We supply a big toy brand that boxes our kits under its own name, and every January they come back for a lower price. For next year they want a solar robot kit for children of eight and up, about 200,000 a year. It's a snap-together two-legged robot that shuffles across a table in full sun, legs swinging, with arms you can pose. The same box will later build a dinosaur, a beetle and a vehicle with a turning drill. This job is the robot, but its pieces should carry what those builds need. No battery. It runs on the solar panel we already stock: 1.5 V, 0.12 W, 40 x 25 x 2.6 mm.

Built up, it has to stand in a window carton with 115 mm of height, 100 mm of width and 70 mm of depth, and weigh no more than 70 g. On a smooth level table in full sun I want at least 25 mm/s. Kids are rough: allow for 20 N pressed down on the head, and a 5 N knock on the jaw, a hand or a foot. They put it together without tools, screws or liquid glue, and pull it apart again for the next build. They should be able to watch the gears work. It has to pass EN 71-1 and ASTM F963 for that age.

The price is what wins or loses this one. I need the robot's pieces, panel and motor included, at 3.50 dollars ex works, with some room to give in later years. How you make it and who makes it is up to you.

The designer's answer:

**What 0.12 W has to move**

The panel gives 1.5 V and about 80 mA in full sun. A stock 6 x 15 mm can motor suits it: 6,700 rpm at 45 mA with 0.05 mN·m, and about 0.1 mN·m when it stalls on all the panel gives.

I plan for 60 g. If all that weight scrubs at a friction of 0.5 under wheels of 14 mm radius, the drag is 0.59 N x 0.5 x 14 mm = 4.1 mN·m. At the 70 g limit it is 4.8 mN·m. A 28 mm wheel needs 17 rpm for 25 mm/s. So the motor needs a reduction of a few hundred to one, with little friction.

**Walking without lifting a foot**

A robot that lifts its feet must stand on one leg. The feet have to pass each other, so each sole starts 9.6 mm from the middle, while the weight sits near the middle. It would fall inward at the first step. Plain driven wheels under stiff legs would roll well, but the legs must swing.

I combine the two. Both feet stay down and roll on driven wheels while cams swing the legs in opposite phase.

**One wheel that swings the leg and drives the foot**

Each end of the crank shaft carries a 38-tooth wheel of module 0.7. On its inner face stands a round cam, 13.4 mm across and 2.1 mm off centre. It works in a window of the leg link, which hangs from a hip 18.9 mm above the crank. The swing is asin(2.1/18.9) = 6.4 degrees each way, or 5.1 mm at the ankle.

The same wheel's teeth turn an equal wheel on the foot. As the leg swings, the drawn centre distance goes from 26.8 to 27.0 mm. The pitch distance is 26.6 and the working depth 1.4 mm, so the teeth stay engaged, and the robot's weight closes the joints' play by about 0.2 mm.

The foot wheel stands 5 mm further out than the cam wheel. That leaves room for the leg's shank, which passes under the cam wheel with 0.6 mm to spare and reaches the ankle behind the foot wheel. Each wheel has two rows of teeth, and only the neighbouring rows mesh.

A roller at toe and heel steadies each foot. The rollers can rise 0.4 mm before they bear, which leaves weight and grip to the wheels until the torso leans back and loads the heel rollers. The grip left then has to be tried.

**Folding 289 to 1 into the torso**

A moulded worm would save gears, but if it passes 30% the crank gets 0.05 x 289 x 0.3 = 4.3 mN·m, less than the 4.8 needed at the mass limit. Four spur stages, 39/8 and three times 39/10, give 289 to 1. At an assumed 87% a stage the crank gets 0.05 x 289 x 0.57 = 8.3 mN·m at 23 rpm, and 17 at stall. The last tooth then carries 17/7.8 = 2.2 N, which bends its root with about 2.2 / (1.4 x 0.4 x 0.3) = 13 MPa, where acetal yields at about 65.

The second gear turns loose on the crank shaft's round middle. Its own axis would cost another shaft and a longer case. Without its posts and the bulges round the motor, the case is about 52 x 32 x 20 mm, and it leans 48 degrees. Upright, its nose would reach 39 mm above the crank and run into the face, whose chin comes down to 27.

A second output gear turns a short shaft with a 28-tooth crown. The crown drives a 12-tooth pinion on a shaft along the case, which ends in the drill socket. In the robot this branch idles.

**Pieces the price talks can't hurt**

At 200,000 a year, moulds pay for themselves and labour doesn't. The price aim therefore asks for no screws and few different pieces. The three compound gears are alike, and so are the two output gears. Wheels, leg links, blades and rollers serve either side. That makes 36 mouldings from 26 designs.

Body parts are ABS, which takes snaps and colour. Walls are mostly 1.1 to 1.3 mm, with about 1 degree of draft, or 0.7 in the seats. The case halves are smoked clear, so the gears show. Gears are acetal, which runs dry on steel. The leg links are acetal too, for its strength.

Shafts are 2 mm cold-heading steel wire. Turned shafts with flats would cost more, while heading forms a hexagon 1.8 mm across flats straight on the wire. The ends of the round middle that remains are stops for the gears, and on the crank shaft that middle is also a journal.

The motor pinion holds by grip alone, so its 0.76 mm bore on the 0.8 mm shaft is kept within 0.03 mm either way.

**Joints a child can undo**

Solid tabs with a small rib on each broad side hold head, jaws and blades, at an estimated 15 N. Split pins with 0.25 mm barbs hold arms and foot wheels, and should let go at 5 to 10 N. The shoulder pin is slit off centre: its thin side presses a pad on the arm's eye, to keep the arm where it is set, and its stout side is meant for knocks.

The cam wheels need more. Their slit hubs grip the hexagon, and a bead clicks into a groove in the shaft. Each socket has a floor that stops on the shaft's end, so the two wheels can't pinch the case. I expect about 60 N on and off.

**Sun on the head, motor in the belly**

The panel lies flat on top of the head on two 1 mm foam strips, in a seat that uses its full 40 x 25 mm. Four ribs under the seat help to carry a press onto the face: even on them alone, 20 N over 20 mm² is 1 MPa.

Two 0.6 mm leads run from panel to motor. Slots in the head and a notch in the case's seam clamp them to 0.55 mm, to keep a pull off the solder. How much they hold must be measured. A loop lets the head be lifted 45 mm and laid aside. There is no switch; shade stops the robot.

**Putting it together**

Panel, leads and motor come wired. The motor takes its pinion and goes down through the head's rear window before the panel is stuck. It then slides into its sleeve in the right case half. Shafts, output gears and the drill shaft follow, then the compound gears from the third to the first, the crown and the left half.

Each foot gets its rollers and leg. The leg hangs in its hip, the cam wheel traps it, and the foot wheel snaps on. The cams go on half a turn apart; a pin on each wheel shows the setting. Face, shoulders, head, jaws and arms come last. To rebuild, a child works backwards.

**Check against the brief**

- Carton: met. The robot stands 101 mm high, 87 wide over the blades and 61 deep, upright, with the feet at full swing and the arms hanging. Leaning back on its ankle stops at mid-stride, it is about 65 deep.
- Mass: to be weighed. I estimate 60 g, in a range of 47 to 72 whose top is over the limit. Before release the model's volumes must be summed, and any excess cored out.
- Speed: met by calculation. 23 rpm x 88 mm a turn is 34 mm/s, and the waddle leaves about 32 along the course.
- Power: to be tested, with a calculated 8.3 mN·m against 4.8 for the scrub at 70 g. The cams and the idle drill branch must run on the 3.5 left, which a sample has to show.
- 20 N on the head: to be tested. With 10 N a leg, the wheel pushes 10.3 mm outside the link, whose side bars see up to 10 x 10.3 / 4.1 = 25 MPa; the slit foot axle sees 13. All of it on one leg doubles that, to 50 and 26 MPa. A link of ABS, which yields a little above 40, could give way; the acetal one yields at about 65.
- 5 N knocks: to be tested. Unless the wheels touch and help, a knock at the sole is 5 N x 35 mm over 4.1 mm³ of link, 43 MPa, which is also too much for ABS but under acetal's 65. I estimate 33 MPa in the shoulder pin, whose ABS yields a little above 40. The jaw's tab has still to be worked out. The link has only 0.2 mm free on each side, so it can't grow thicker, and the acetal has to give the strength. A sample must take this knock and the head's press on one leg before release.
- No tools, and apart again: missed at the cam wheels, otherwise to be tested. Their 60 N is a lot for an eight-year-old. Before release their hubs must be made to let go at a pull that children of that age manage in a trial, and still not creep off as the robot walks, nor let a leg go when a foot is knocked or the head pressed. The hubs' bore, slit and bead have still to be worked out for that; the model has the 60 N hubs. The panel's foam sticks once and stays with the head.
- Posable arms: to be tested, since friction alone holds them.
- Visible gears: to be judged on a moulded case. It is clear, but its smoke must be light enough.
- Other builds: the posts, clips, sockets and drill drive are there; those builds are still to be tried.
- EN 71-1 and ASTM F963: to be tested. Shaft ends are chamfered, and the edges of head, jaws and feet rounded. Those of the blades and faces aren't yet, and must be.
- 3.50 dollars: not costed. Shared pieces, headed shafts and the lack of screws serve it. Quotes for mouldings, shafts, panel, motor and wiring must total far enough below it to leave room for later years.

The gait stays open. Each foot wheel runs fast while the other runs slow, so I expect a waddle of up to 25 degrees to each side of the course. The free ankles let the torso nod about 6 degrees a step. It will probably fall backward on a slope of about 8 degrees, so it is a toy for level tables. The buyer has yet to agree to the waddle; a smaller cam throw would narrow it.

design.py (build123d, millimetres) builds the pieces and their assembly, and ends with product, the parts list, where each made piece names the folder of its shop programs. Its other words: bodies: what moves as one, the first standing still; joins: how the copies of a body hold; joints: a tree, each at 0 in the pose drawn; stops: copies that meet at the end of a range; couples: gears, screws, belts and cables; followers: pushed along until they touch; rolls: how it runs on the floor; cables: drawn only; order: each copy with the way it comes from, and how far; show: about six seconds of the product at work; along: threaded on before the wire is fixed; pushed: stays until it is moved on; yearly: how many are made in a year; spec: the ratings, loads, sizes and flows of such a product; drives: what moves each axis; tolerances: datums, sizes and fits that matter, by piece. Part 1 of 3:

FILE: design.py
"""Solar 4-in-1 transforming robot, built as the biped. It faces -y; its left is +x."""
from functools import cache
from math import acos, atan2, cos, degrees, hypot, pi, radians, sin, tan

from build123d import *


# Mouldings
WALL = 1.2
DRAFT, LEAST_DRAFT = 1, 0.7
LAND = 2.8  # a deep seat is straight for this length only, and drafted beyond it
PLAY, SLIP = 0.2, 0.1  # on the diameter: loose running fits; gear bores, axles, and pegs and tabs that only locate
TIGHT, ON_HEXAGON, SNUG = 0.04, 0.03, 0.02  # push fits, on the diameter, off ground core pins
LEAD_IN = 0.3  # lead-in chamfers
BLEND = 0.6  # outside edges
# The kit is pulled apart to be rebuilt. A split pin's barb has a steep back and lets go at a pull of 5 to 10 N
BARB, BARB_WIDTH, BARB_BACK, BARB_CREST = 0.25, 1.4, 55, 0.3  # the barb stands so far beyond the bore that it holds
# Tabs are solid. A rib on each broad side bows the socket's wall, and holds by friction: about 15 N on and off
GRIP, RIB_D, RIB_LENGTH, RIB_RAMP = 0.04, 1.2, 2.2, 1.2

# Skeleton. Places on the body are (back, up) from the crank shaft.
WHEEL_TEETH, WHEEL_MODULE, WHEEL_BACKLASH = 38, 0.7, 0.2
WHEEL_R = WHEEL_MODULE * (WHEEL_TEETH + 2) / 2
HIP_RISE, SETTLING = 18.9, 0.2  # its weight takes up the play of hip, ankle and axle
LEG = HIP_RISE + WHEEL_MODULE * WHEEL_TEETH + SETTLING  # hip to axle: the two wheels of a side mesh
CRANK_ANGLE = 30  # the left wheel's index pin, above the rearward level
STRIDE = 5.5  # the left leg stands so far forward, the right so far back
SWING, ANKLE_STOP = 6.4, 6.5  # each way from upright
CRANK_Z = WHEEL_R + LEG * cos(radians(STRIDE)) - HIP_RISE
CASE_LEAN = 48
SHOULDER = (10, 20.7)
LEFT_ARM_ANGLE, RIGHT_ARM_ANGLE = -17, 2

# Gear train, module 0.4: 39/8 and three stages of 39/10, 289 to 1. Tooth counts and levels
MODULE, SHIFT, BACKLASH, PINION_DEDENDUM = 0.4, 0.4, 0.05, 1.35
MOTOR_TEETH, PINION_TEETH, GEAR_TEETH, IDLER_TEETH, CROWN_TEETH = 8, 10, 39, 12, 28
FIRST_WAY, MOTOR_WAY, THIRD_WAY, SHORT_WAY = 189, 215, 90, 140  # where each shaft lies from its neighbour
GEAR_FACE, PINION_FACE, LONG_FACE = 1.4, 3.6, 4
OUTPUT_X, GEAR_STEP = -4.7, 3.3  # the output gears' level, and the rise to each yellow gear
HUB_D, HUB_LENGTH = 4.8, 1.4
CROWN_D, CROWN_X, CROWN_RIM, CROWN_TOOTH, CROWN_HUB = 12.4, 3.8, 0.6, 0.9, 2.5
CROWN_ROOT, CROWN_TIP, CROWN_FACE = 0.8, 0.25, 0.8  # the teeth stand on the rim's outer part, where their pitch suits the pinion
SHAFT_D, SHAFT_LENGTH = 2, 18
HEX_AF, LONG_SHAFT, SHORT_SHAFT = 1.8, 38, 18.8  # the hexagons are formed on round wire, and keep its diameter over their corners
GROOVE_D, GROOVE = 1.6, (9.1, 10)  # where each cam wheel clicks on
GEAR_BORE = SHAFT_D + SLIP  # with the crank's own play a mesh opens 0.15 at most: its contact ratio of 1.38 stays over 1
# Drill drive: the crown turns a pinion on a shaft along the case, which ends in a socket at the nose
DRILL_FROM, DRILL_D, DRILL_WEB = 4.6, 5.2, (4.6, 1.4)  # the pinion from the crown's axis; the hole in the nose; the shaft's two bearings
BUSH_D, BUSH_GRIP, BUSH_TUBE, BUSH_AF, BUSH_SOCKET = 9, 3.8, 6.8, 2.6, 4.2
MOTOR_D, MOTOR_LENGTH, MOTOR_X = 6, 15, 2.8  # a stock 6 x 15 can motor; the case's sleeve has its size
MOTOR_SHAFT_D, MOTOR_SHAFT_OUT, MOTOR_NOSE_D, MOTOR_NOSE = 0.8, 4.6, 2.2, 0.3
PINION_BAND = 0.03  # the motor's pinion drives by its grip alone, so its bore is held closely
LEAD_D, TERMINAL_R, TERMINAL_D, TERMINAL = 0.6, 0.5, 0.7, 0.2
# Where the leads hang free, and their way there. The loop in the head lets it be lifted 45 and laid aside
LOOP_IN_HEAD = [((9.5, 23.5, 9.4), (1, -0.4, 0)), ((13.4, 17, 9.6), (0.1, -1, 0)), ((14.2, -2, 9.8), (0, -1, 0)), ((14.3, -4.2, 7.6), (0, 0, -1)),
                ((14.4, -2, 5.4), (0, 1, 0)), ((14, 7, 5), (-0.2, 1, -0.2)), ((7, 10.5, 2), (-1, 0, -0.4)), ((1.5, 9, -3), (-0.3, -0.7, -1))]
LOOP_ON_CASE = [(-20.9, 24), (-25.2, 11.1), (-17.3, 5), (-17.5, -0.5)]

# Gear case, in its own plane: X toward the belly, Y toward the nose, from the crank shaft
CASE_SIDE, CASE_BEVEL, NOSE_SIDE, CASE_CORNER = 10, 1, 6.2, 1.5
CASE_OUTLINE = [(-14, 33.7), (-18.6, 21.2), (-22.7, 11.1), (-22.7, -12.7), (4.6, -9.8), (9.7, -3.3), (9.7, 14.4), (5.5, 19.2), (5.5, 33.7)]
NOSE_OUTLINE = [(-15, 39), (-18.5, 35), (-18.5, 22), (2, 22), (2, 35), (-1.2, 39)]
CRANK_PAD, CRANK_PAD_SIDE = [(-10.8, -9.6), (4, -8.2), (8.2, -2.8), (8.2, 10.8), (-3.5, 10.8), (-10.8, 3.5)], 10.4
AXLE_PAD, AXLE_PAD_SIDE = [(-6.2, 24), (4.2, 24), (4.2, 32.4), (-6.2, 32.4)], 11.2
AXLE_POST, AXLE_POST_D, AXLE_POST_END = (-0.6, 28.8), 4.6, 20  # carries the vehicle's front wheel
NECK_POST, NECK_POST_D, NECK_POST_FLAT, NECK_POST_END = (-17, 22.5), 4.2, 1.6, 22
CHEST_POST, CHEST_POST_D, CHEST_POST_END, CHEST_PAD = (-17.2, 0), 3.6, 17.8, (8.4, 3.8)
POST_SLIT, POST_CORE_D = 3, 2.3
POST_WINDOW, CHEST_WINDOWS, AXLE_WINDOWS = (1.4, 2), (0, 180), (180, -45)  # beside the split posts, and their ways
SIDE_SLOT, SIDE_SLOT_AT, PEEP_D, LEFT_PEEP, RIGHT_PEEP = (4, 1), (-14.3, 18.3), 2, (6.2, 7.6), (-6.5, -7.4)
NOSE_PEG, PEG_D, PEG_LENGTH, BOSS_D = (-16.2, 33.6), 1.8, 3, 4.1
SEAM_TABS, SEAM_TAB, TAB_BOSS, SOCKET_BOSS = [(3.1, 21.7), (-20.3, 3.5)], (4.4, 1.8, 4.5), (5, 2.7), (6.8, 4.2)  # tabs are long, wide and high
SHAFT_BOSS_D, BOSS_ROOT = 5, CASE_SIDE - 0.2
FINGER, FINGER_REACH, FINGER_WAYS = (1.4, 2.6), (4.6, 3.8, 4.6), (110, 0, 30)  # for the first, second and third gear
HIP_D, HIP_BOSS_D, HIP_BOSS_SIDE, HIP_END = 4.2, 6.6, 10.6, 7.9
HUB_WELL_D, CRANK_BOSS_D = 4.8, 6.8  # the crank shaft runs in a boss of each wall, under a well for the cam wheel's hub
MOTOR_HOUSE_END, MOTOR_SLEEVE_END, SLEEVE_WALL, LEAD_WAY_D, LEAD_WAY_ANGLE = 16.2, 3, 1.1, 2, 135
CRUSH_RIB_D, CRUSH, MOTOR_STOP = 1, 0.04, (1.2, 3.6)
MOTOR_WINDOW, MOTOR_WINDOW_OFF = (2.8, 1.4), 0.9
BLISTER, BLISTER_SIDE = [(-21.5, -8), (-14.1, -8), (-14.1, -3.2), (-21.5, -3.2)], 13.6
TAIL_EYE, TAIL_EYE_D, TAIL_EYE_BORE, CLIP_SIDE = (-24.6, -3.4), 4.8, 2.4, 3
CLIP_D, CLIP_CATCH, CLIP_WIDTH, CLIP_SLOT, CLIP_BACK, CLIP_REACH, CLIP_WAY = 3.2, 0.06, 5.4, 2.9, 2.9, 1.4, -84  # each jaw is free down to the wall
TAIL_CLIP, HIGH_CLIP, HIGH_CLIP_SIDES, CLAW_CLIP = (-1.3, -13.3), (-14.3, -14.7), (4.6, 7.6), (8.4, 23)
LEAD_PINCH = LEAD_D - 0.05  # the case's seam and the head's slots clamp the leads, so no pull reaches the solder
LEAD_NOTCH_AT, LEAD_NOTCH = (CASE_OUTLINE[2][0], 8.5), (1.6, LEAD_PINCH / 2)
LEAD_HOOK, HOOK_ANGLE, HOOK, HOOK_GAP = (-21, 15.3), -22, (2.6, 2.6), (1.6, 1.4)  # high and long; the gap, high and half its width

# Leg link and cam
LINK_X, LINK_THICK, LINK_WIDTH = 10.8, 2, 6.8
CAM_D, CAM_THROW, CAM_STEP, CAM_WALL = 13.4, 2.1, 0.9, 1.05  # a round eccentric: it swings the leg so gently that both foot wheels always roll forward
WINDOW = (CAM_D + PLAY + SLIP, 18.4)
FRAME_RIM, FRAME_CORNER, WINDOW_CORNER, HIP_CORE_D = 3.05, 5.2, 2.4, 1.8
SHANK_FROM, PLATE_TO, SHANK_X, SHANK_THICK = 33.5, 35.5, 13.4, 3.8

# Wheels
WHEEL_WIDTH, WHEEL_RIM_D, WHEEL_BEVEL, WHEEL_DISH = 8.2, 22.4, 0.8, 0.7
TREAD_RIB, TREAD_RIB_D = 0.6, 27.4  # between the two rows of teeth
CAM_WHEEL_X, TREAD_GAP = 13, 0.6  # the gap lets a foot wheel lean in its play, clear of the other's rib
FOOT_WHEEL_X = CAM_WHEEL_X + (WHEEL_WIDTH + TREAD_RIB) / 2 + TREAD_GAP  # its inner row meshes with the cam wheel's outer one
# The cam wheel's hub is slit, and springs on the smooth hexagon; a bead in its mouth clicks into the shaft's groove: about 60 N on and off
CAM_HUB_D, CAM_HUB_END, HUB_SLIT, BEAD_D, BEAD_AT = 3.8, 9, (1, 8.5), GROOVE_D + SNUG, (9.5, 9.7)
HUB_TIGHT, HUB_FLOOR = 0.025, 1  # its socket is blind: the floor stops on the shaft's end, so the two wheels can't pinch the case
INDEX_R, INDEX_ROOT_D, INDEX_D, INDEX_END = 10.2, 2.4, 1.4, 25.1
SOCKET_R, SOCKET_D, SOCKET_DEPTH = 5, 4.2, 3  # spare eye on the cam wheel's face

# Foot: plans are (x, back from the axle), sides (back from the axle, above the floor)
FOOT_IN, RIDGE_X, INSTEP_X, SOLE, ARCH = 9.6, 13.2, 16.9, 2, 3.7
TOE_PLAN = [((FOOT_IN, -23.8), (17, -26.4)), (24.2, -23.8), (25.4, -11.5), (INSTEP_X, -11.5)]
FORE_PLAN = [*TOE_PLAN, (INSTEP_X, -2), (12, -2), (12, 3.5), (FOOT_IN, 3.5)]
FORE_SIDE = [(-28, -4), (5, -4), (5, 10.8), (-1, 15.3), ((-4.6, 17), (-16, 12.7)), (-28, 5.2)]
HEEL_OUT, HEEL_END = 21.7, 24.4  # the heel reaches so far back that the leaning torso doesn't lift a wheel
HEEL_PLAN = [(FOOT_IN, 4.3), (INSTEP_X, 4.3), (INSTEP_X, 11.9), (HEEL_OUT, 11.9), (HEEL_OUT, HEEL_END), (10.6, HEEL_END), (FOOT_IN, 19.8)]
HEEL_SIDE = [(3, -4), (25, -4), (25, 8), (12, 17), (3, 11.6)]
TOWER_PLAN = [(11, -5), (14, -5), (14, 2), (INSTEP_X, 2), (INSTEP_X, 13.2), (11, 13.2)]
TOWER_SIDE = [(-6, -4), (14, -4), (14, 14.5), (9, 22.3), (0, 22), (-3.5, 19.5), (-6, 14.5)]
STOP_FACES = (4.8, 5.9)  # lean of the ankle's stops, front and rear: with its play the link meets them at ANKLE_STOP
ARCH_LINE = [(-15, SOLE), (-14, ARCH), (11.5, ARCH), (12.5, SOLE)]
WHEEL_BAY = [(-17, 15.6), (-10.2, 2), (10.2, 2), (17, 15.6), (17, 24), (-17, 24)]
ANKLE_D, AXLE_D, AXLE_END, SLIT_WIDTH, SLIT_DEPTH = 4.6, 3.8, 27.8, 1.1, 9.2
HEEL_PIN, HEEL_PIN_D, HEEL_PIN_END = (17.6, 9), 2.8, 7.3
ROLLER_D, ROLLER_WIDTH, ROLLER_PIN_D, ROLLER_PIN = 7.8, 2, 1.7, 8.8
ROLLER_FLOAT = 0.4  # the rollers lift so far before they bear, so the wheels keep their grip
# Each end of a roller's pin snaps past the lip of a finger that hangs from the foot's top
ROLLER_CATCH, ROLLER_FINGER, FINGER_ROOT, FINGER_GAP, LIP_Z = 0.3, (1.2, 1.1), 9.4, 1, 2.9
TOE_ROLLER, HEEL_ROLLER = (16.9, -20), (16, 22)
CROSS, CROSS_ARMS = (5.8, 2.5), (4.1, 2.8)  # the slot along the roller's pin, and across it toward the foot's end and its middle
FOOT_SOCKET, SOCKET_FLOOR, HEEL_ROOF = (12.8, 15.3, 5.5, 8.5), 12, 17.4
FOOT_CORNER, HEEL_BLEND, FOOT_TOP = 0.8, 0.4, 24

# Head: plans are (x, back), heights from its lower edge
HEAD_RISE, HEAD_WALL, HEAD_CORNER = 41.9, 1.3, 1.8
# height: brow line, front corner, cheek, flank, rear corner, nape
HEAD_ROWS = {0: (-22.4, (17.3, -20), (19.2, -7.4), (18.4, 9), (16.3, 28.3), 29.4),
             9: (-21.4, (16.9, -19), (18.9, -7.4), (18.1, 9), (16, 28), 29.1),
             20: (-18.5, (15.6, -16.3), (18.5, -7.4), (17.7, 9), (15.6, 27.6), 28.7)}
TEMPLE_ROWS = {8: ((20.4, -25), (19.4, 4), (16, 32)), 20: ((13.4, -25), (14.2, 4), (14.2, 32))}
HEAD_TOP = [(-26, 15.9), (1.2, 16.3), (4, 18.6), (17, 17.5), (33, 15)]
HEAD_HEM = [(-26, 0), (-1, 0), (2.5, 1.7), (11.5, 1.7), (18.5, 7.8), (22, 6.4), (33, 6.4)]
HEM_NOTCH, HEM_NOTCH_R = -6, 1.4
EYE, EYE_DEPTH, TEAR_WIDTH = [(6.3, 17), (3.9, 14.2), (4.8, 11.4), (7.8, 11.4), (8.7, 14.2)], 0.2, 0.7
BROW_NOTCH = [(13.4, 4.8, -20.4), (17, 6.6, -17.9)]  # height, half width, back
PANEL = (25, 40, 2.6)  # a stock 40 x 25 solar panel; the seat has 0.3 to each side of it
PANEL_ROWS = [(1, 0), (2.1, 1.5), (PANEL[2], 3.6)]  # its epoxy's meniscus: height, inset
SEAT_FRONT, SEAT_REAR, SEAT_HALF, SEAT_Z = -16.1, 26.4, 12.8, 13.4
SEAT_WINDOWS = [(10.4, -13.7, -3.8), (6.7, 4.2, 13.7), (6.7, 16.7, 26)]  # half width, from, to
SPONGE, SPONGE_CORNER, SPONGE_AT = (5.5, 20, 1), 0.5, (9.8, 10)
SOLDER_PAD, SOLDER_PAD_D = (2.5, 7.5), 3.4
SEAT_SLOT = (5, 2)
LEAD_SLOT, SLOT_HOOK, HOOK_ARM = (SEAT_WINDOWS[2][0] - LEAD_PINCH / 2, 23.4), (20.4, 25), 1.1  # the hook's root and tip
HEAD_TUBE_X, HEAD_TUBE_D, HEAD_TUBE_BORE = 8, 4.8, 2.5
TONGUE, TONGUE_X, TONGUE_ROOT = (4.8, 2.8, 6.1), 2, 0.5  # a tab on each face half
# A press on the panel goes through four ribs: two onto the face's top, two onto the horns of its brackets
HEAD_RESTS = [(10.5, 11.6, -8.3, -3.2), (10.2, 11.3, 12, 16.2)]

# Face, from the crank shaft
FACE_TOP, FACE_FRONT, FACE_SIDE, CHIN_SIDE = 46.1, -11.9, 14, 6.3
VISOR = [(FACE_FRONT, FACE_TOP), (FACE_FRONT, 34.8), (-7.6, 36), (-5.6, 30.6), (0, 31.6), (4.9, 38.3), (4.9, FACE_TOP)]
CHIN = [(FACE_FRONT, 41), (FACE_FRONT, 27.1), (-9, 27.5), (-2, 32), (-2, 41)]
FACE_PLAN, CHIN_BACK = [(FACE_FRONT - 0.3, -1), (FACE_FRONT - 0.3, -5), (8, -5), (8, 17), (-6.4, 17), (-8.3, 12.6)], 0.4
CHIN_DRAFT = 8
LUG_THICK, LUG_ENDS, LUG_ROOT = 1.5, (6.4, 4.4), [(4, 40), (0, 32), (3, 28)]  # the bracket that holds it on the case

# Jaw, about its hinge eye: X back, Y up, Z from the robot's middle
JAW_AT, JAW_DROOP, JAW_WALL = (11.3, 42.4), 20, 1.1
JAW_END, JAW_SIDE, JAW_IN, JAW_PLATE_IN = 7, 24.2, 18.3, 20.3
JAW_PROFILE = [(3.3, 7.4), (-4.3, 7.4), (-10.7, -0.6), (-12.4, 0.4), (-32, 0.3), (-32, -7.1), (0, -7.3), (3.3, -4.9)]
JAW_PLAN = [(-30.3, 4), (8, 4), (8, JAW_SIDE), (-10, JAW_SIDE), (-28.9, 23.2)]
JAW_BAY = [(-24.7, 3), (16, 3), (16, 23.3), (9.6, 23.3), (7, JAW_PLATE_IN), (-8, JAW_PLATE_IN), (-12, JAW_IN), (-22, JAW_IN), (-24.1, 16)]
JAW_RAKE, JAW_CORNER, JAW_EDGE = 6.3, 3.5, 0.8
JAW_TAB_AT, JAW_TAB, JAW_TAB_ROOT = (-16.1, -3.4), (5.4, 3, 9), 13.5
JAW_EYE_D, JAW_EYE_BORE, JAW_EYE_SIDE, JAW_FORK_D = 6.6, 4.4, 27.3, 7
JAW_LEVER_ROOT, JAW_LEVER_EYE, JAW_LEVER_ENDS, JAW_LEVER_SIDE = (4, 1.2), (12.5, 1.8), (7, 5), 25.2  # works the dinosaur's bite
JAW_LEVER_CRANK = [(3.3, 21.9), (6.4, 21.9), (9.2, JAW_LEVER_SIDE), (9.2, 30), (3.3, 30)]

# Shoulder block, about the arm's pin: X toward the neck post
BLOCK_PROFILE = [(-6.2, -1.5), (-2.6, -5), (11.5, -5), (11.5, 3.4), (-3.4, 3.4)]
BLOCK_WALL, BLOCK_FLOOR, BLOCK_BOSS = 1.1, 2.4, (5.6, 10.7, -4.2, 2.6)  # the floor carries the pin; the boss holds the neck post's socket
BLOCK_END, ARM_PIN_D, ARM_EYE_LENGTH, ARM_PIN_TIP = 28.6, 5.4, 6.2, 2
# The pin is slit off centre: its stout side takes a knock, and its thin side is a spring
ARM_SLIT, ARM_SLIT_AT = 1, 1.05
ARM_PAD, ARM_PRELOAD = 1, 0.2  # the spring's pad is drawn so far into the eye, and its friction holds the arm

# Arm, about its eye: X back, Y up, Z out from the rim
ARM_X = BLOCK_END + PLAY
SHELL = [((-4.9, 14.5), (-15.2, 6)), ((-15.8, -10.5), (-10.5, -13.7)), ((-4.4, -15.1), (2.6, -5.4)), ((8.2, 4.4), (2.9, 10.3))]
SHELL_DEPTH, DOME_AT, DOME_R = 9.3, (-5, 0), 36
SHELL_CORNER, SHELL_BLEND, SHELL_DRAFT = 2.2, 2, 3
SHELL_BAND, SHELL_BEVEL, BEVEL_SHIFT = 4.6, 3.2, (1.6, -0.7)  # a broad bevel above the rim's band, widest at front and top
ARM_WELL_D = 6.6
EYE_WEB, EYE_WEB_WAY = (4, 3.6), -32  # ties the eye to the rim
HORN, HORN_TIP, HORN_SIDES = [(-5.5, 11.5), (-15.6, 23.6), (-18.6, 21.4), (-10.6, 7.6)], (-17.2, 22.6), (1.2, 3.7)
HORN_BARREL_D, HORN_PIN_D, HORN_BORE, HORN_ENDS = 4.2, 2.7, 2, (-3.2, 6.5)
SHIN = [(0.5, -6.3), ((-4.2, -13.5), (-5.3, -19.5)), (-8, -24), (-8, -26.6), (1.5, -26), (4.5, -20.6), (7.7, -12), (6.6, -9.8)]
SHIN_ROOM = [(1.9, -8.6), (-3.1, -15), (-3.8, -19.9), (-6.6, -24.4), (-6.6, -25.3), (0.8, -24.9), (3.5, -20.2), (6.4, -12), (5.8, -10.7)]
KNEE_SEAM, KNEE_AT, KNEE_ANGLE = (4.6, 0.6, 0.5), (-1, -10.6), 54  # a stepped groove between shell and shin
TOE = [(-7, -23.4), (-9, -25), (-11.6, -25.5), (-11.6, -27), (-7, -26.5)]
SHIN_SIDE, TOE_SIDE, SOLE_PEGS = 6.2, 2.8, (-6, -2.8, 0.4)
SOLE_PEG, SOLE_PEG_Y, SOLE_ANGLE = (1.5, 3, 2), -26.3, 4  # for the dinosaur's foot frames
TAB_AT, TAB_ANGLE, TAB = (-2.4, -21), 49, (5.8, 2.4, 6.1)  # the blade's tab
TAB_ROOT, TAB_RIB = 0.5, (22, 1.2)  # a rib inside the shin bears the tab

# Blade: X from the wide end to the tip, Z out to the ridge
BLADE_TAB_AT, BLADE_SEAT, BLADE_WALL = 21, 8.3, 1.05
# along: half width, height of the crease, height and half width of the ridge
BLADE_ROWS = {-1: (5.2, 6.9, 17, 1.7), 4.5: (6.2, 7.6, 17, 1.7), 24.5: (2.8, 14.8, 17, 1.7), 32: (1.4, 12.4, 13.2, 0.9)}
BLADE_HEM = [(0, 1.6), (1.5, 1.6), (1.6, 0), (4.9, 0), (5, 1.6), (7.5, 1.6), (9.2, 6.4), (13, 9.2), (24, 11), (31.3, 11.8)]
BLADE_WINDOW, BLADE_NOTCH, BLADE_TIP_ROOM = (2, 10.8, 2.3), (4.4, 5.8), (25.1, 27.8, -1.05, 1.05)
BLADE_NICK = [(23.9, 17.1), (24.5, 16.6), (25.1, 17.1)]

# Small claw of the dinosaur, left in the case's back clip, Y along the finger
CLAW_SIDE = [(2.1, 2.1), (-8, 1.2), (-13.5, 4.6), (-15.5, 3.2), (-15.5, 1), (-13.5, 2), (-8.4, -1.2), (2.1, -2.1)]
CLAW_WIDTH, CLAW_ANGLE, CLAW_FLANGE, CLAW_FLANGE_D = 2.8, 110, 1, 4.4


# Plane geometry

def polar(radius, angle, origin=(0, 0)):
    return origin[0] + radius * cos(radians(angle)), origin[1] + radius * sin(radians(angle))


def bearing(a, b):
    return degrees(atan2(b[1] - a[1], b[0] - a[0]))


def turned(point, angle, origin=(0, 0)):
    return polar(hypot(*point), bearing((0, 0), point) + angle, origin)


def box(x0, x1, y0, y1):
    return [(x0, y0), (x1, y0), (x1, y1), (x0, y1)]


def oblong(length, width, at=(0, 0), angle=0):
    return [turned(p, angle, at) for p in box(-length / 2, length / 2, -width / 2, width / 2)]


def both_sides(points):
    """One side of an outline, and its mirror image across X = 0."""
    return [*points, *((-x, y) for x, y in points[::-1])]


def shrunk(points, by):
    """The polygon with each side moved inward, counter-clockwise."""
    if sum(a[0] * b[1] - b[0] * a[1] for a, b in zip(points, points[1:] + points[:1])) < 0:
        points = points[::-1]
    moved = []
    for before, corner, after in zip(points[-1:] + points[:-1], points, points[1:] + points[:1]):
        first = bearing(before, corner)
        bend = (bearing(corner, after) - first + 180) % 360 - 180
        moved.append(polar(by / cos(radians(bend / 2)), first + 90 + bend / 2, corner))
    return moved


def centres(a, b):
    return MODULE * (a + b) / 2


def meshed(driver_at, driver_teeth, driver_angle, at, teeth):
    """The angle at which a gear's teeth stand in the gaps of its neighbour's."""
    line = bearing(driver_at, at)
    return line + 180 + 180 / teeth - (driver_angle - line) * driver_teeth / teeth


CRANK = (0, 0)
HIP = polar(HIP_RISE, 90 + CASE_LEAN)
FIRST = polar(centres(PINION_TEETH, GEAR_TEETH), FIRST_WAY)
MOTOR = polar(centres(MOTOR_TEETH, GEAR_TEETH), MOTOR_WAY, FIRST)
THIRD = polar(centres(PINION_TEETH, GEAR_TEETH), THIRD_WAY)
SHORT = polar(centres(PINION_TEETH, GEAR_TEETH), SHORT_WAY, THIRD)
DRILL_AT, DRILL_Y = SHORT[0], SHORT[1] + DRILL_FROM
BUSH_Y = DRILL_Y + SHAFT_LENGTH - BUSH_GRIP
LEAD_WAY = polar(MOTOR_D / 2 + LEAD_WAY_D / 2 - LEAD_IN, LEAD_WAY_ANGLE, MOTOR)
THIRD_X, SECOND_X, FIRST_X = (OUTPUT_X + GEAR_STEP * k for k in (1, 2, 3))
HUB_TOP = OUTPUT_X + GEAR_FACE + HUB_LENGTH  # each output gear stops here on its shaft's round middle
LONG_ROUND, SHORT_ROUND = (HUB_TOP, GROOVE[0]), (HUB_TOP, CROWN_X - CROWN_HUB)
GROOVES = [(-GROOVE[1], -GROOVE[0]), GROOVE]
NECK = turned(NECK_POST, -CASE_LEAN)
NECK_ANGLE = bearing(SHOULDER, NECK)
NECK_REACH = hypot(NECK[0] - SHOULDER[0], NECK[1] - SHOULDER[1])
LUG_PEG = turned(NOSE_PEG, -CASE_LEAN)
BRACKET = [*LUG_ROOT, NECK, LUG_PEG]
BRACKET_HORN = box(LUG_PEG[0] - LUG_ENDS[1] / 2, LUG_PEG[0] + LUG_ENDS[1] / 2, LUG_PEG[1], FACE_TOP)
BLOCK_X = CASE_SIDE + LUG_THICK
ARM_CATCH = ARM_X + ARM_EYE_LENGTH + SLIP
PANEL_Y = (SEAT_FRONT + SEAT_REAR) / 2
ROLLER_ROOF = ROLLER_D + ROLLER_FLOAT + PLAY
WHEEL_FACE = WHEEL_WIDTH - WHEEL_DISH
AXLE_CATCH = FOOT_WHEEL_X + WHEEL_FACE + SLIP


# Sketches

def outline(points, radius=0, inset=0, plane=Plane.XY):
    """A closed outline of corners. An entry (corner, point) leaves its corner on an arc through that point."""
    sides = [p if isinstance(p[0], tuple) else (p, None) for p in points]
    with BuildSketch(plane) as sketch:
        if any(through for _, through in sides):
            with BuildLine():
                for (start, through), (end, _) in zip(sides, sides[1:] + sides[:1]):
                    ThreePointArc(start, through, end) if through else Line(start, end)
            make_face()
            if inset:
                offset(amount=-inset, kind=Kind.INTERSECTION)
        else:
            Polygon(*shrunk(points, inset), align=None)
        if radius:
            fillet(sketch.vertices(), radius)
    return sketch.sketch


def toothed(count, module, shift, backlash, addendum=1, dedendum=1.25, plane=Plane.XY, size=1):
    """Involute teeth of 20 degrees, the first on +X."""
    pitch, angle = count * module / 2, radians(20)
    base, root, tip = pitch * cos(angle), pitch - module * (dedendum - shift), pitch + module * (addendum + shift)
    thick = (pi / 2 + 2 * shift * tan(angle)) * module - backlash
    flank = [max(root, base), (max(root, base) + tip) / 2, tip]
    half = [degrees(thick / (2 * pitch) + tan(angle) - angle - tan(acos(base / r)) + acos(base / r)) for r in flank]
    with BuildSketch(plane) as sketch:
        with BuildLine():
            for k in range(count):
                middle, following = 360 * k / count, 360 * (k + 1) / count
                rise, fall = ([polar(r * size, middle + way * h) for r, h in zip(flank, half)] for way in (-1, 1))
                gap = [fall[0], polar(flank[0] * size, following - half[0])]
                if root < base:
                    gap[1:1] = [polar(root * size, middle + half[0]), polar(root * size, following - half[0])]
                ThreePointArc(*rise)
                Line(rise[-1], fall[-1])
                ThreePointArc(*fall[::-1])
                Polyline(*gap)
        make_face()
    return sketch.sketch


# Features, added to the part that is being built

def tiers(points, levels, radius=0, mode=Mode.ADD):
    """A ruled loft of one outline through (height, inset) levels."""
    loft([outline(points, radius, inset, Plane.XY.offset(z)) for z, inset in levels], ruled=True, mode=mode)


def slope(height, draft=DRAFT):
    return abs(height) * tan(radians(draft))


def block(points, start, end, radius=0, inset=0, draft=DRAFT, mode=Mode.ADD):
    """A prism along Z that narrows toward its end."""
    tiers(points, [(start, inset), (end, inset + slope(end - start, draft))], radius, mode)


def across(points, plane, start=-40, end=40, radius=0, inset=0, mode=Mode.ADD):
    extrude(outline(points, radius, inset, plane.offset(start)), amount=end - start, dir=plane.z_dir, mode=mode)


def rounds(at, profile, mode=Mode.ADD, plane=Plane.XY):
    """A turned shape along the plane's normal, from (diameter, height) rows."""
    origin = plane.from_local_coords(at)
    points = [(0, profile[0][1]), *((d / 2, z) for d, z in profile), (0, profile[-1][1])]
    revolve(outline(points, plane=Plane(origin, plane.x_dir, -plane.y_dir)), Axis(origin, plane.z_dir), mode=mode)


def post(at, d, start, end, draft=DRAFT, lead=0, mode=Mode.ADD, plane=Plane.XY):
    top, way = d - 2 * slope(end - start, draft), 1 if end > start else -1
    rounds(at, [(d, start), *([(top, end - way * lead)] if lead else []), (top - 2 * lead, end)], mode, plane)


def bore(at, d, start, end, draft=0, lead=0):
    """A hole from its mouth at start. A deep seat has its size over the last land."""
    way, depth = (1 if end > start else -1), abs(end - start)
    relieved = not draft and depth > LAND + 0.7
    mouth = d + 2 * slope(depth - LAND, LEAST_DRAFT) * relieved
    rows = [(mouth + 2 * lead, start), (mouth, start + way * lead)] if lead else [(mouth, start)]
    rounds(at, [*rows, *[(d, end - way * LAND)] * relieved, (d - 2 * slope(depth, draft), end)], Mode.SUBTRACT)


def seat(at, z, angle):
    """Where a tab stands: it rises along Z, and is long along X."""
    return Plane((*at, z), (*polar(1, angle), 0), (0, 0, 1))


def stack(plane, long, wide, rows, mode):
    """A drafted oblong through rows of (height, inset)."""
    loft([outline(oblong(long, wide), 0, inset + slope(z, LEAST_DRAFT), plane.offset(z)) for z, inset in rows], ruled=True, mode=mode)


def grip_ribs(plane, sides, mouth):
    """A round rib on each of two opposite faces, which lie at these Y. It grips just inside the socket's mouth."""
    end = mouth + RIB_LENGTH
    for side, way in zip(sides, (-1, 1)):
        at = (0, side + way * (SLIP / 2 + GRIP - RIB_D / 2))
        rounds(at, [(RIB_D, 0), (RIB_D - 2 * slope(end, LEAST_DRAFT), end), (RIB_D / 2, end + RIB_RAMP)], plane=plane)


def tab(plane, long, wide, high, mouth):
    stack(plane, long, wide, [(0, 0), (high - LEAD_IN, 0), (high, LEAD_IN)], Mode.ADD)
    grip_ribs(plane, (-wide / 2, wide / 2), mouth)


def tab_socket(plane, long, wide, mouth, floor):
    stack(plane, long + SLIP, wide + SLIP, [(mouth, -LEAD_IN), (mouth + LEAD_IN, 0), (floor, 0)], Mode.SUBTRACT)


def barb_crest(catch):
    return catch + BARB / tan(radians(BARB_BACK))


def barb_rows(bore_d, catch, tip):
    """A barb as (diameter, height) rows: a steep back that a pull cams in, and a long lead-in."""
    return [(bore_d, catch), (bore_d + 2 * BARB, barb_crest(catch)), (bore_d + 2 * BARB, barb_crest(catch) + BARB_CREST), (bore_d - 3 * LEAD_IN, tip)]


def hexagon_socket(flats, mouth, floor):
    lead = LEAD_IN / 2 if floor > mouth else -LEAD_IN / 2
    tiers(hexagon(flats), [(mouth, -LEAD_IN / 2), (mouth + lead, 0), (floor, 0)], mode=Mode.SUBTRACT)


def hexagon(flats):
    return [polar(flats / 2 / cos(pi / 6), 60 * k) for k in range(6)]


def strap(a, a_d, b, b_d, start, end):
    """Two round ends joined by a tapered bar."""
    line = bearing(a, b)
    spread = degrees(acos((a_d - b_d) / 2 / hypot(b[0] - a[0], b[1] - a[1])))
    sides = [(polar(a_d / 2, line + spread, a), polar(a_d / 2, line + 180, a)), polar(a_d / 2, line - spread, a),
             (polar(b_d / 2, line - spread, b), polar(b_d / 2, line, b)), polar(b_d / 2, line + spread, b)]
    extrude(outline(sides, plane=Plane.XY.offset(start)), amount=end - start, dir=(0, 0, 1))


def other_hand(part):
    with BuildPart() as hand:
        add(part)
        mirror(about=Plane.XY, mode=Mode.REPLACE)
    return hand.part


FRONT = Plane((0, 0, 0), (1, 0, 0), (0, -1, 0))
LEANING = Plane.YZ.rotated((0, -DRAFT, 0))


# Gear case

def case_body(inset=0):
    with BuildPart() as body:
        if inset:
            block(CASE_OUTLINE, 0, CASE_SIDE - inset, CASE_CORNER / 2, inset)
        else:
            shoulder = CASE_SIDE - CASE_BEVEL
            tiers(CASE_OUTLINE, [(0, 0), (shoulder, slope(shoulder)), (CASE_SIDE, slope(shoulder) + CASE_BEVEL)], CASE_CORNER)
        block(NOSE_OUTLINE, 0, NOSE_SIDE - inset, CASE_CORNER / 2, inset)
        block(AXLE_PAD, CASE_SIDE - WALL - 1, AXLE_PAD_SIDE - inset, CASE_CORNER / 2, inset)
    return body.part


def clip(at, angle, start, end):
    """A C-clip for a cross pin, open toward the angle."""
    lip, root = CLIP_D / 2 - CLIP_CATCH, -CLIP_BACK - LEAD_IN
    jaw = [(root, CLIP_WIDTH / 2), (CLIP_REACH, CLIP_WIDTH / 2), (CLIP_REACH, lip + LEAD_IN), (CLIP_REACH / 2, lip), (0, lip), (-LEAD_IN, CLIP_SLOT / 2),
           (LEAD_IN - CLIP_BACK, CLIP_SLOT / 2), (root, CLIP_SLOT / 2 - 2 * LEAD_IN)]
    for way in (-1, 1):
        block([turned((x, way * y), angle, at) for x, y in jaw], start, end, draft=0)
    bore(at, CLIP_D, start, end)


def neck_post(play, levels, angle, at, mode=Mode.ADD):
    """The D-shaped post that carries face and shoulder, or its socket, through (height, inset) levels."""
    radius = (NECK_POST_D + play) / 2
    spread = degrees(acos(NECK_POST_FLAT / radius))
    section = [(polar(radius, angle + spread, at), polar(radius, angle + 180, at)), polar(radius, angle - spread, at)]
    tiers(section, [(z, inset + slope(z - CASE_SIDE, LEAST_DRAFT)) for z, inset in levels], mode=mode)


def case_windows(mode):
    """The openings beside the split posts, and the slot above the hip."""
    beside_posts = [oblong(*POST_WINDOW, polar((d + POST_WINDOW[0]) / 2 + 0.1, way, at), way)
                    for at, d, ways in ((CHEST_POST, CHEST_POST_D, CHEST_WINDOWS), (AXLE_POST, AXLE_POST_D, AXLE_WINDOWS)) for way in ways]
    for points in (*beside_posts, oblong(*SIDE_SLOT, SIDE_SLOT_AT)):
        block(points, CASE_SIDE - WALL, AXLE_PAD_SIDE + 0.1, 0.3, draft=0, mode=mode)


def nose_boss(at, d):
    """A boss from the seam up through the nose's wall, drafted both ways from that wall."""
    for end in (0, CASE_SIDE):
        post(at, d, NOSE_SIDE - WALL, end)


@cache
def case_half():
    """What both halves share; the seam is Z = 0."""
    inside = CASE_SIDE - WALL
    with BuildPart() as half:
        add(case_body())
        add(case_body(WALL), mode=Mode.SUBTRACT)
        block(CRANK_PAD, inside + 0.5, CRANK_PAD_SIDE, 3)
        post(HIP, HIP_BOSS_D, inside + 0.5, HIP_BOSS_SIDE)
        post(HIP, HIP_BOSS_D, BOSS_ROOT, HIP_END)
        bore(HIP, HIP_D, HIP_BOSS_SIDE, HIP_END, lead=LEAD_IN)
        post(SHORT, SHAFT_BOSS_D, BOSS_ROOT, SHORT_SHAFT / 2 + PLAY + 1)
        post(THIRD, SHAFT_BOSS_D, BOSS_ROOT, CRANK_PAD_SIDE)
        # the drill drive's shaft lies in the seam, between a web at its pinion and one at its socket
        for y, wall in ((DRILL_Y + LONG_FACE + PLAY, inside), (BUSH_Y - PLAY - DRILL_WEB[1], NOSE_SIDE - WALL)):
            block(oblong(*DRILL_WEB, (DRILL_AT, y + DRILL_WEB[1] / 2)), 0, wall + 0.1, draft=-LEAST_DRAFT)
        post((DRILL_AT, 0), GEAR_BORE, -DRILL_Y - LONG_FACE, -BUSH_Y, 0, mode=Mode.SUBTRACT, plane=FRONT)
        # posts for the limbs of all four builds
        nose_boss(NECK_POST, NECK_POST_D + 1.4)
        neck_post(0, [(CASE_SIDE, 0), (NECK_POST_END - LEAD_IN, 0), (NECK_POST_END, LEAD_IN)], 0, NECK_POST)
        grip_ribs(seat(NECK_POST, CASE_SIDE, -90), (-NECK_POST_D / 2, NECK_POST_FLAT), LUG_THICK)
        bore(NECK_POST, POST_CORE_D, 0, inside, DRAFT)
        block(oblong(*CHEST_PAD, CHEST_POST), inside + 0.5, HIP_BOSS_SIDE, 0.5)
        post(CHEST_POST, CHEST_POST_D, CASE_SIDE, CHEST_POST_END, LEAST_DRAFT, LEAD_IN)
        post(AXLE_POST, AXLE_POST_D, AXLE_PAD_SIDE - 0.5, AXLE_POST_END, lead=LEAD_IN)
        bore(AXLE_POST, POST_CORE_D, AXLE_PAD_SIDE - WALL, AXLE_POST_END - POST_SLIT - WALL, DRAFT)
        for at, end in ((CHEST_POST, CHEST_POST_END), (AXLE_POST, AXLE_POST_END)):
            block(oblong(SLIT_WIDTH, 5, at), end, end - POST_SLIT, draft=0, mode=Mode.SUBTRACT)
        case_windows(Mode.SUBTRACT)
        # seam bosses
        nose_boss(NOSE_PEG, BOSS_D)
        bore(NOSE_PEG, PEG_D + SLIP, CASE_SIDE, CASE_SIDE - PEG_LENGTH, lead=LEAD_IN)
        # eye and clips
        strap(TAIL_EYE, TAIL_EYE_D, (TAIL_EYE[0] + 1, TAIL_EYE[1]), TAIL_EYE_D - 0.8, 0, CLIP_SIDE)
        bore(TAIL_EYE, TAIL_EYE_BORE, 0, CLIP_SIDE)
        clip(TAIL_CLIP, CLIP_WAY, 0, CLIP_SIDE)
        clip(HIGH_CLIP, CLIP_WAY, *HIGH_CLIP_SIDES)
        clip(CLAW_CLIP, 0, CLAW_FLANGE + 0.1, CLIP_SIDE)
        post((DRILL_AT, 0), DRILL_D, -NOSE_OUTLINE[0][1] - 1, -NOSE_OUTLINE[0][1] + 2, 0, mode=Mode.SUBTRACT, plane=FRONT)
        # the leads are clamped in a notch in the seam, and run under a hook
        block(oblong(4, LEAD_NOTCH[0], LEAD_NOTCH_AT), 0, LEAD_NOTCH[1], draft=0, mode=Mode.SUBTRACT)
        block([turned(p, HOOK_ANGLE, LEAD_HOOK) for p in box(-HOOK[0], WALL / 2, -HOOK[1] / 2, HOOK[1] / 2)], 0, CLIP_SIDE, draft=0)
        block([turned(p, HOOK_ANGLE, LEAD_HOOK) for p in box(-HOOK_GAP[0], 0, -HOOK[1], HOOK[1])], 0, HOOK_GAP[1], draft=0, mode=Mode.SUBTRACT)
    return half.part


def shaft_seats(seats):
    """Bosses inside a case half: place, height of the boss's end, bore, and the shaft's length."""
    for at, end, d, length in seats:
        post(at, SHAFT_BOSS_D, BOSS_ROOT, end)
        bore(at, d, end, length / 2 + PLAY, lead=LEAD_IN)


def crank_bearing(end):
    post(CRANK, CRANK_BOSS_D, BOSS_ROOT, end)
    bore(CRANK, GEAR_BORE, end, CAM_HUB_END, lead=LEAD_IN)
    bore(CRANK, HUB_WELL_D, CRANK_PAD_SIDE, CAM_HUB_END - PLAY, DRAFT, LEAD_IN)


def seam_boss(at, size):
    block(oblong(*size, at, 90), CASE_SIDE - WALL + 0.1, 0, 0.5, -slope(CASE_SIDE - WALL, LEAST_DRAFT), LEAST_DRAFT)


def finger(gear, end):
    """A rib beside a shaft, whose end keeps the first, second or third yellow gear at its level."""
    at, way = (FIRST, CRANK, THIRD)[gear], FINGER_WAYS[gear]
    block(oblong(*FINGER, polar(FINGER_REACH[gear], way, at), way), BOSS_ROOT, end, LEAD_IN, -slope(end - BOSS_ROOT, LEAST_DRAFT), LEAST_DRAFT)


def blister(inset=0):
    with BuildPart() as body:
        block(BLISTER, CASE_SIDE - WALL - 0.5 * bool(inset), BLISTER_SIDE - inset, 0.8, inset)
    return body.part


def make_left_case():
    with BuildPart() as case:
        add(case_half())
        add(blister())
        add(blister(WALL), mode=Mode.SUBTRACT)
        shaft_seats([(FIRST, FIRST_X + GEAR_FACE + PLAY, SHAFT_D + SLIP / 2, SHAFT_LENGTH + 2 * PLAY),
                     (THIRD, SECOND_X + GEAR_FACE + 2 * PLAY, SHAFT_D + SLIP / 2, SHAFT_LENGTH + 2 * PLAY),
                     (SHORT, CROWN_X + WALL + SLIP, GEAR_BORE, SHORT_SHAFT)])
        finger(1, SECOND_X + GEAR_FACE + PLAY)
        finger(2, THIRD_X + GEAR_FACE + PLAY)
        crank_bearing(FIRST_X + GEAR_FACE + 2 * PLAY)
        bore(LEFT_PEEP, PEEP_D, CRANK_PAD_SIDE, CASE_SIDE - WALL)
        # a rib across the blister keeps the motor in its sleeve, and the pinion on its shaft
        block(oblong(*MOTOR_STOP, (MOTOR[0], (BLISTER[0][1] + BLISTER[2][1]) / 2)), BLISTER_SIDE - WALL / 2, MOTOR_X + MOTOR_SHAFT_OUT + 2 * PLAY, draft=LEAST_DRAFT)
        post(NOSE_PEG, PEG_D, 0, -PEG_LENGTH, 0, LEAD_IN)
        for at in SEAM_TABS:
            seam_boss(at, TAB_BOSS)
            tab(Plane((*at, 0), (0, 1, 0), (0, 0, -1)), *SEAM_TAB, 0)
    return case.part


def make_right_case():
    floor = MOTOR_LENGTH - MOTOR_X
    sleeve = MOTOR_D + 2 * SLEEVE_WALL
    with BuildPart() as case:
        add(case_half())
        # the motor's sleeve, with a way for the leads behind it and along its side
        for at, d in ((MOTOR, sleeve), (LEAD_WAY, LEAD_WAY_D + 2 * SLEEVE_WALL)):
            rounds(at, [(d + 0.1, MOTOR_SLEEVE_END), (d + 0.3, CASE_SIDE - WALL), (d, CASE_SIDE - WALL / 2), (d - 0.3, MOTOR_HOUSE_END - 0.5), (d - 1.3, MOTOR_HOUSE_END)])
        block(box(CASE_OUTLINE[2][0] + 0.8, MOTOR[0] + 2, MOTOR[1] - sleeve / 2 - 0.4, LEAD_WAY[1] + 1), CASE_SIDE - WALL + 0.1, MOTOR_SLEEVE_END)
        bore(MOTOR, MOTOR_D + SLIP + 2 * slope(floor - MOTOR_SLEEVE_END, LEAST_DRAFT), MOTOR_SLEEVE_END, floor, LEAST_DRAFT, LEAD_IN / 2)
        for way in (60, 180, 300):  # crush ribs grip the can over the sleeve's whole length
            post(polar((MOTOR_D + CRUSH_RIB_D) / 2 - CRUSH, LEAD_WAY_ANGLE + way, MOTOR), CRUSH_RIB_D, floor, MOTOR_SLEEVE_END + LEAD_IN, 0, LEAD_IN)
        bore(MOTOR, MOTOR_D - 1.4, floor, MOTOR_HOUSE_END - 1, DRAFT)
        bore(LEAD_WAY, LEAD_WAY_D + 2 * SLIP, MOTOR_SLEEVE_END, MOTOR_HOUSE_END - 1, LEAST_DRAFT)
        block(oblong(MOTOR_D / 2, LEAD_WAY_D, polar(MOTOR_D / 3, LEAD_WAY_ANGLE, MOTOR), LEAD_WAY_ANGLE), MOTOR_SLEEVE_END, MOTOR_HOUSE_END - 1, draft=LEAST_DRAFT, mode=Mode.SUBTRACT)
        block(oblong(*MOTOR_WINDOW, polar(MOTOR_WINDOW_OFF, -90, MOTOR)), MOTOR_HOUSE_END, MOTOR_HOUSE_END - 1.5, draft=0, mode=Mode.SUBTRACT)
        under, hubs = PINION_FACE - THIRD_X + PLAY, HUB_LENGTH - OUTPUT_X + SLIP
        shaft_seats([*((at, under, SHAFT_D - SNUG, SHAFT_LENGTH - 2 * PLAY) for at in (FIRST, THIRD)), (SHORT, hubs, GEAR_BORE, SHORT_SHAFT)])
        finger(0, PLAY - FIRST_X)
        crank_bearing(hubs)
        bore(RIGHT_PEEP, PEEP_D, CRANK_PAD_SIDE, CASE_SIDE - WALL)
        bore(NOSE_PEG, PEG_D + PLAY, 0, CASE_SIDE - WALL - PEG_LENGTH, LEAST_DRAFT, LEAD_IN)
        for at in SEAM_TABS:
            seam_boss(at, SOCKET_BOSS)
            tab_socket(seat(at, 0, 90), *SEAM_TAB[:2], 0, CASE_SIDE - WALL)
        mirror(about=Plane.XY, mode=Mode.REPLACE)
    return case.part


# Drive

def make_motor():
    with BuildPart() as can:
        post((0, 0), MOTOR_D, -MOTOR_LENGTH, 0, 0)
        fillet(can.edges().group_by(Axis.Z)[-1], 0.4)
        post((0, 0), MOTOR_NOSE_D, 0, MOTOR_NOSE, 0)
        for way in (-1, 1):
            post(polar(way * TERMINAL_R, LEAD_WAY_ANGLE - 90), TERMINAL_D, -MOTOR_LENGTH, -MOTOR_LENGTH - TERMINAL, 0)
        bore((0, 0), MOTOR_SHAFT_D + 0.06, MOTOR_NOSE, 2 - MOTOR_LENGTH)
    return can.part


def make_motor_shaft():
    with BuildPart() as shaft:
        post((0, 0), MOTOR_SHAFT_D, 3 - MOTOR_LENGTH, MOTOR_SHAFT_OUT, 0, 0.1)
    return shaft.part


def pinion_teeth(count, addendum=0.9):
    return toothed(count, MODULE, SHIFT, BACKLASH, addendum, PINION_DEDENDUM)


def gear_teeth():
    return toothed(GEAR_TEETH, MODULE, -SHIFT, BACKLASH)


def make_motor_pinion():
    with BuildPart() as pinion:
        extrude(pinion_teeth(MOTOR_TEETH, 0.8), amount=LONG_FACE)
        bore((0, 0), MOTOR_SHAFT_D - TIGHT, 0, LONG_FACE, lead=LEAD_IN / 2)
    return pinion.part


def make_idler_pinion():
    """Meshes with the crown. It drives the drill in the vehicle build, and idles in this one."""
    with BuildPart() as pinion:
        extrude(pinion_teeth(IDLER_TEETH, 0.8), amount=LONG_FACE)
        bore((0, 0), SHAFT_D - TIGHT, LONG_FACE, 0, lead=LEAD_IN)
    return pinion.part


def make_compound_gear():
    with BuildPart() as gear:
        extrude(gear_teeth(), amount=GEAR_FACE)
        extrude(pinion_teeth(PINION_TEETH), amount=-PINION_FACE)
        bore((0, 0), GEAR_BORE, -PINION_FACE, GEAR_FACE, lead=LEAD_IN / 2)
    return gear.part


def make_output_gear():
    with BuildPart() as gear:
        extrude(gear_teeth(), amount=GEAR_FACE)
        post((0, 0), HUB_D, 0, -HUB_LENGTH)
        post((0, 0), HUB_D, GEAR_FACE, GEAR_FACE + HUB_LENGTH)
        hexagon_socket(HEX_AF - ON_HEXAGON, GEAR_FACE + HUB_LENGTH, -HUB_LENGTH)
    return gear.part


def make_crown_gear():
    rim, outer = CROWN_D / 2 - WALL, CROWN_D / 2 - 0.05
    flank = [(CROWN_ROOT / 2, -CROWN_RIM), (CROWN_TIP / 2, -CROWN_RIM - CROWN_TOOTH)]
    tooth = both_sides(flank)
    with BuildPart() as crown:
        post((0, 0), CROWN_D, -CROWN_RIM, WALL, 0)
        bore((0, 0), 2 * rim, -CROWN_RIM, 0)
        for k in range(CROWN_TEETH):
            across(tooth, Plane.YZ.rotated((0, 0, 360 * k / CROWN_TEETH)), outer - CROWN_FACE, outer)
        post((0, 0), HUB_D, 0, -CROWN_HUB)
        hexagon_socket(HEX_AF - ON_HEXAGON, -CROWN_HUB, WALL)
    return crown.part


def make_bush():
    """The socket for the vehicle's drill spindle: its flange lies inside the nose, and its tube stands out of it."""
    flange = HUB_LENGTH + WALL
    with BuildPart() as bush:
        post((0, 0), HUB_D, HUB_LENGTH, 0)
        post((0, 0), BUSH_D, HUB_LENGTH, flange, 0)
        post((0, 0), HUB_D, flange, flange + BUSH_TUBE, LEAST_DRAFT, LEAD_IN / 2)
        bore((0, 0), SHAFT_D - TIGHT, 0, BUSH_GRIP, lead=LEAD_IN)
        hexagon_socket(BUSH_AF, flange + BUSH_TUBE, flange + BUSH_TUBE - BUSH_SOCKET)
    return bush.part


def make_round_shaft():
    with BuildPart() as shaft:
        Cylinder(SHAFT_D / 2, SHAFT_LENGTH)
        chamfer(shaft.edges().filter_by(GeomType.CIRCLE), LEAD_IN)
    return shaft.part


def make_crown_shaft():
    return make_round_shaft()

def hexagon_shaft(length, middle, grooves=()):
    """Round wire with a hexagon on each end. The round middle is a journal, and its ends are shoulders."""
    half = length / 2
    with BuildPart() as shaft:
        rounds((0, 0), [(SHAFT_D - 2 * LEAD_IN, -half), (SHAFT_D, LEAD_IN - half), (SHAFT_D, half - LEAD_IN), (SHAFT_D - 2 * LEAD_IN, half)])
        for start, end in ((-half, middle[0]), (middle[1], half)):
            with BuildSketch(Plane.XY.offset(start)):
                Circle(SHAFT_D)
                RegularPolygon(HEX_AF / 2, 6, major_radius=False, mode=Mode.SUBTRACT)
            extrude(amount=end - start, mode=Mode.SUBTRACT)
        for start, end in grooves:
            with BuildSketch(Plane.XY.offset(start)):
                Circle(SHAFT_D)
                Circle(GROOVE_D / 2, mode=Mode.SUBTRACT)
            extrude(amount=end - start, mode=Mode.SUBTRACT)
    return shaft.part


def make_long_shaft():
    return hexagon_shaft(LONG_SHAFT, LONG_ROUND, GROOVES)


def make_short_shaft():
    return hexagon_shaft(SHORT_SHAFT, SHORT_ROUND)


# Legs

@cache
def wheel_rim():
    """Web and toothed tread, drafted both ways from the rib; the inner face is Z = 0."""
    thinner, smaller = 2 * slope(WHEEL_WIDTH / 2), 1 - slope(WHEEL_WIDTH / 2) / WHEEL_R
    rows = [(0, WHEEL_BACKLASH + thinner, smaller), (WHEEL_WIDTH / 2, WHEEL_BACKLASH, 1), (WHEEL_WIDTH, WHEEL_BACKLASH + thinner, smaller)]
    with BuildPart() as rim:
        loft([toothed(WHEEL_TEETH, WHEEL_MODULE, 0, backlash, plane=Plane.XY.offset(z), size=size) for z, backlash, size in rows], ruled=True)
        outside = 2 * WHEEL_R + 1
        rounds((0, 0), [(WHEEL_RIM_D + 1, -0.1), (outside, 2 * PLAY), (outside, WHEEL_WIDTH - WHEEL_BEVEL - 0.5), (2 * WHEEL_R - 2 * WHEEL_BEVEL - 2, WHEEL_WIDTH + 0.5)], Mode.INTERSECT)
        post((0, 0), TREAD_RIB_D, (WHEEL_WIDTH - TREAD_RIB) / 2, (WHEEL_WIDTH + TREAD_RIB) / 2, 0)
        bore((0, 0), WHEEL_RIM_D, WHEEL_WIDTH, WHEEL_FACE, DRAFT)
        bore((0, 0), WHEEL_RIM_D, 0, WHEEL_FACE - WALL, DRAFT)
    return rim.part


def make_cam_wheel():
    cam, centre = CRANK_PAD_SIDE + PLAY - CAM_WHEEL_X, (-CAM_THROW, 0)
    mouth, face, web = CAM_HUB_END - CAM_WHEEL_X, WHEEL_FACE, WHEEL_FACE - WALL
    bead, back, floor = (x - CAM_WHEEL_X for x in (*BEAD_AT, LONG_SHAFT / 2))
    with BuildPart() as socket:
        across(hexagon(HEX_AF - HUB_TIGHT), Plane.XY, back, floor)
        rounds((0, 0), [(BEAD_D, back), (BEAD_D + 1, back + 0.5 / tan(radians(BARB_BACK))), (BEAD_D + 1, face)], Mode.INTERSECT)
        rounds((0, 0), [(SHAFT_D + LEAD_IN, mouth), (BEAD_D, bead), (BEAD_D, back)])
    with BuildPart() as wheel:
        add(wheel_rim())
        # the cam stands hollow on the web, with a step that keeps the link on its hip
        post(centre, CAM_D + 2 * CAM_STEP, web, 0)
        post(centre, CAM_D, 0, cam, LEAST_DRAFT)
        bore(centre, CAM_D - 2 * CAM_WALL, cam, web, LEAST_DRAFT)
        post((0, 0), CAM_HUB_D + 2 * slope(web - mouth, LEAST_DRAFT), web, mouth, LEAST_DRAFT, LEAD_IN / 2)
        add(socket.part, mode=Mode.SUBTRACT)
        block(oblong(HUB_SLIT[0], CAM_HUB_D + 1), mouth + HUB_SLIT[1], mouth, draft=-LEAST_DRAFT, mode=Mode.SUBTRACT)
        bore((0, 0), POST_CORE_D, face, floor + HUB_FLOOR, DRAFT)
        post((-SOCKET_R, 0), SOCKET_D + 2.6, web, face - SOCKET_DEPTH - WALL)
        bore((-SOCKET_R, 0), SOCKET_D, face, face - SOCKET_DEPTH, DRAFT)
        rounds((INDEX_R, 0), [(INDEX_ROOT_D, face - 0.5), (INDEX_D, INDEX_END - CAM_WHEEL_X)])  # shows how to set the two cams half a turn apart
    return wheel.part


def make_foot_wheel():
    with BuildPart() as wheel:
        add(wheel_rim())
        post((0, 0), AXLE_D + 3, WHEEL_FACE - WALL, 0)
        bore((0, 0), AXLE_D + SLIP, 0, WHEEL_FACE, lead=LEAD_IN)
    return wheel.part


def make_leg_link():
    """Hangs from the hip at the origin; the cam works in its window, and its eye rides on the foot's axle."""
    half, shank = LINK_WIDTH / 2, SHANK_X - LINK_X
    wide, tall = (size / 2 + FRAME_RIM for size in WINDOW)
    side = [(half, -PLATE_TO), (half, -HIP_RISE - tall), (wide, -HIP_RISE - tall), (wide, tall - HIP_RISE), (half, tall - HIP_RISE), (half, 0)]
    eye, eye_end = (0, -LEG), FOOT_WHEEL_X - LINK_X - LEAD_IN
    with BuildPart() as link:
        with BuildSketch() as plate:
            Polygon(*both_sides(side), align=None)
            fillet([v for v in plate.vertices() if abs(v.X) > wide - 0.1], FRAME_CORNER)
            fillet([v for v in plate.vertices() if abs(v.X) < half + 0.1 and 1 - PLATE_TO < v.Y < -1], WALL)
            Circle(half)
            with Locations((0, -HIP_RISE)):
                RectangleRounded(*WINDOW, WINDOW_CORNER, mode=Mode.SUBTRACT)
        extrude(amount=LINK_THICK)
        post((0, 0), HIP_D - PLAY, 0, HIP_END - LINK_X, 0, LEAD_IN)
        bore((0, 0), HIP_CORE_D, LINK_THICK, -WALL)
        block(box(-half, half, -PLATE_TO, -SHANK_FROM), LINK_THICK, shank, draft=0)
        leg = [(half, -SHANK_FROM), (-half, -SHANK_FROM), ((-half, -LEG), (0, -LEG - half)), (half, -LEG)]
        loft([outline(leg, 0, inset, Plane.XY.offset(z)) for z, inset in ((shank, 0), (shank + SHANK_THICK - 0.6, 0), (shank + SHANK_THICK, LEAD_IN))], ruled=True)
        block(box(WALL - half, half - WALL, half - LEG, -SHANK_FROM - WALL), shank + SHANK_THICK, shank + WALL, 0.5, mode=Mode.SUBTRACT)
        post(eye, LINK_WIDTH - 2 * LEAD_IN - 0.1, shank + SHANK_THICK, eye_end, 0)  # a long, close eye keeps the foot level
        bore(eye, ANKLE_D + SLIP, shank, eye_end, lead=LEAD_IN / 2)
    return link.part


def carved(plan, side, blend=0, inset=0):
    """A plan, drafted upward and cut to a side view. With an inset it is the room inside, open below."""
    with BuildPart() as body:
        block(plan, SOLE - 3 * bool(inset), FOOT_TOP, FOOT_CORNER * bool(blend), inset)
        across(side, Plane.YZ, inset=inset, mode=Mode.INTERSECT)
        if blend:
            fillet(body.faces().filter_by(lambda face: face.normal_at().Z > 0.3).edges(), blend)
    return body.part


def inward(at):
    """The way along Y from a roller to the foot's middle."""
    return 1 if at[1] < 0 else -1


def by_roller(at, points):
    """Points given across from a roller, and from it toward the foot's middle."""
    return [(at[0] + u, at[1] + inward(at) * v) for u, v in points]
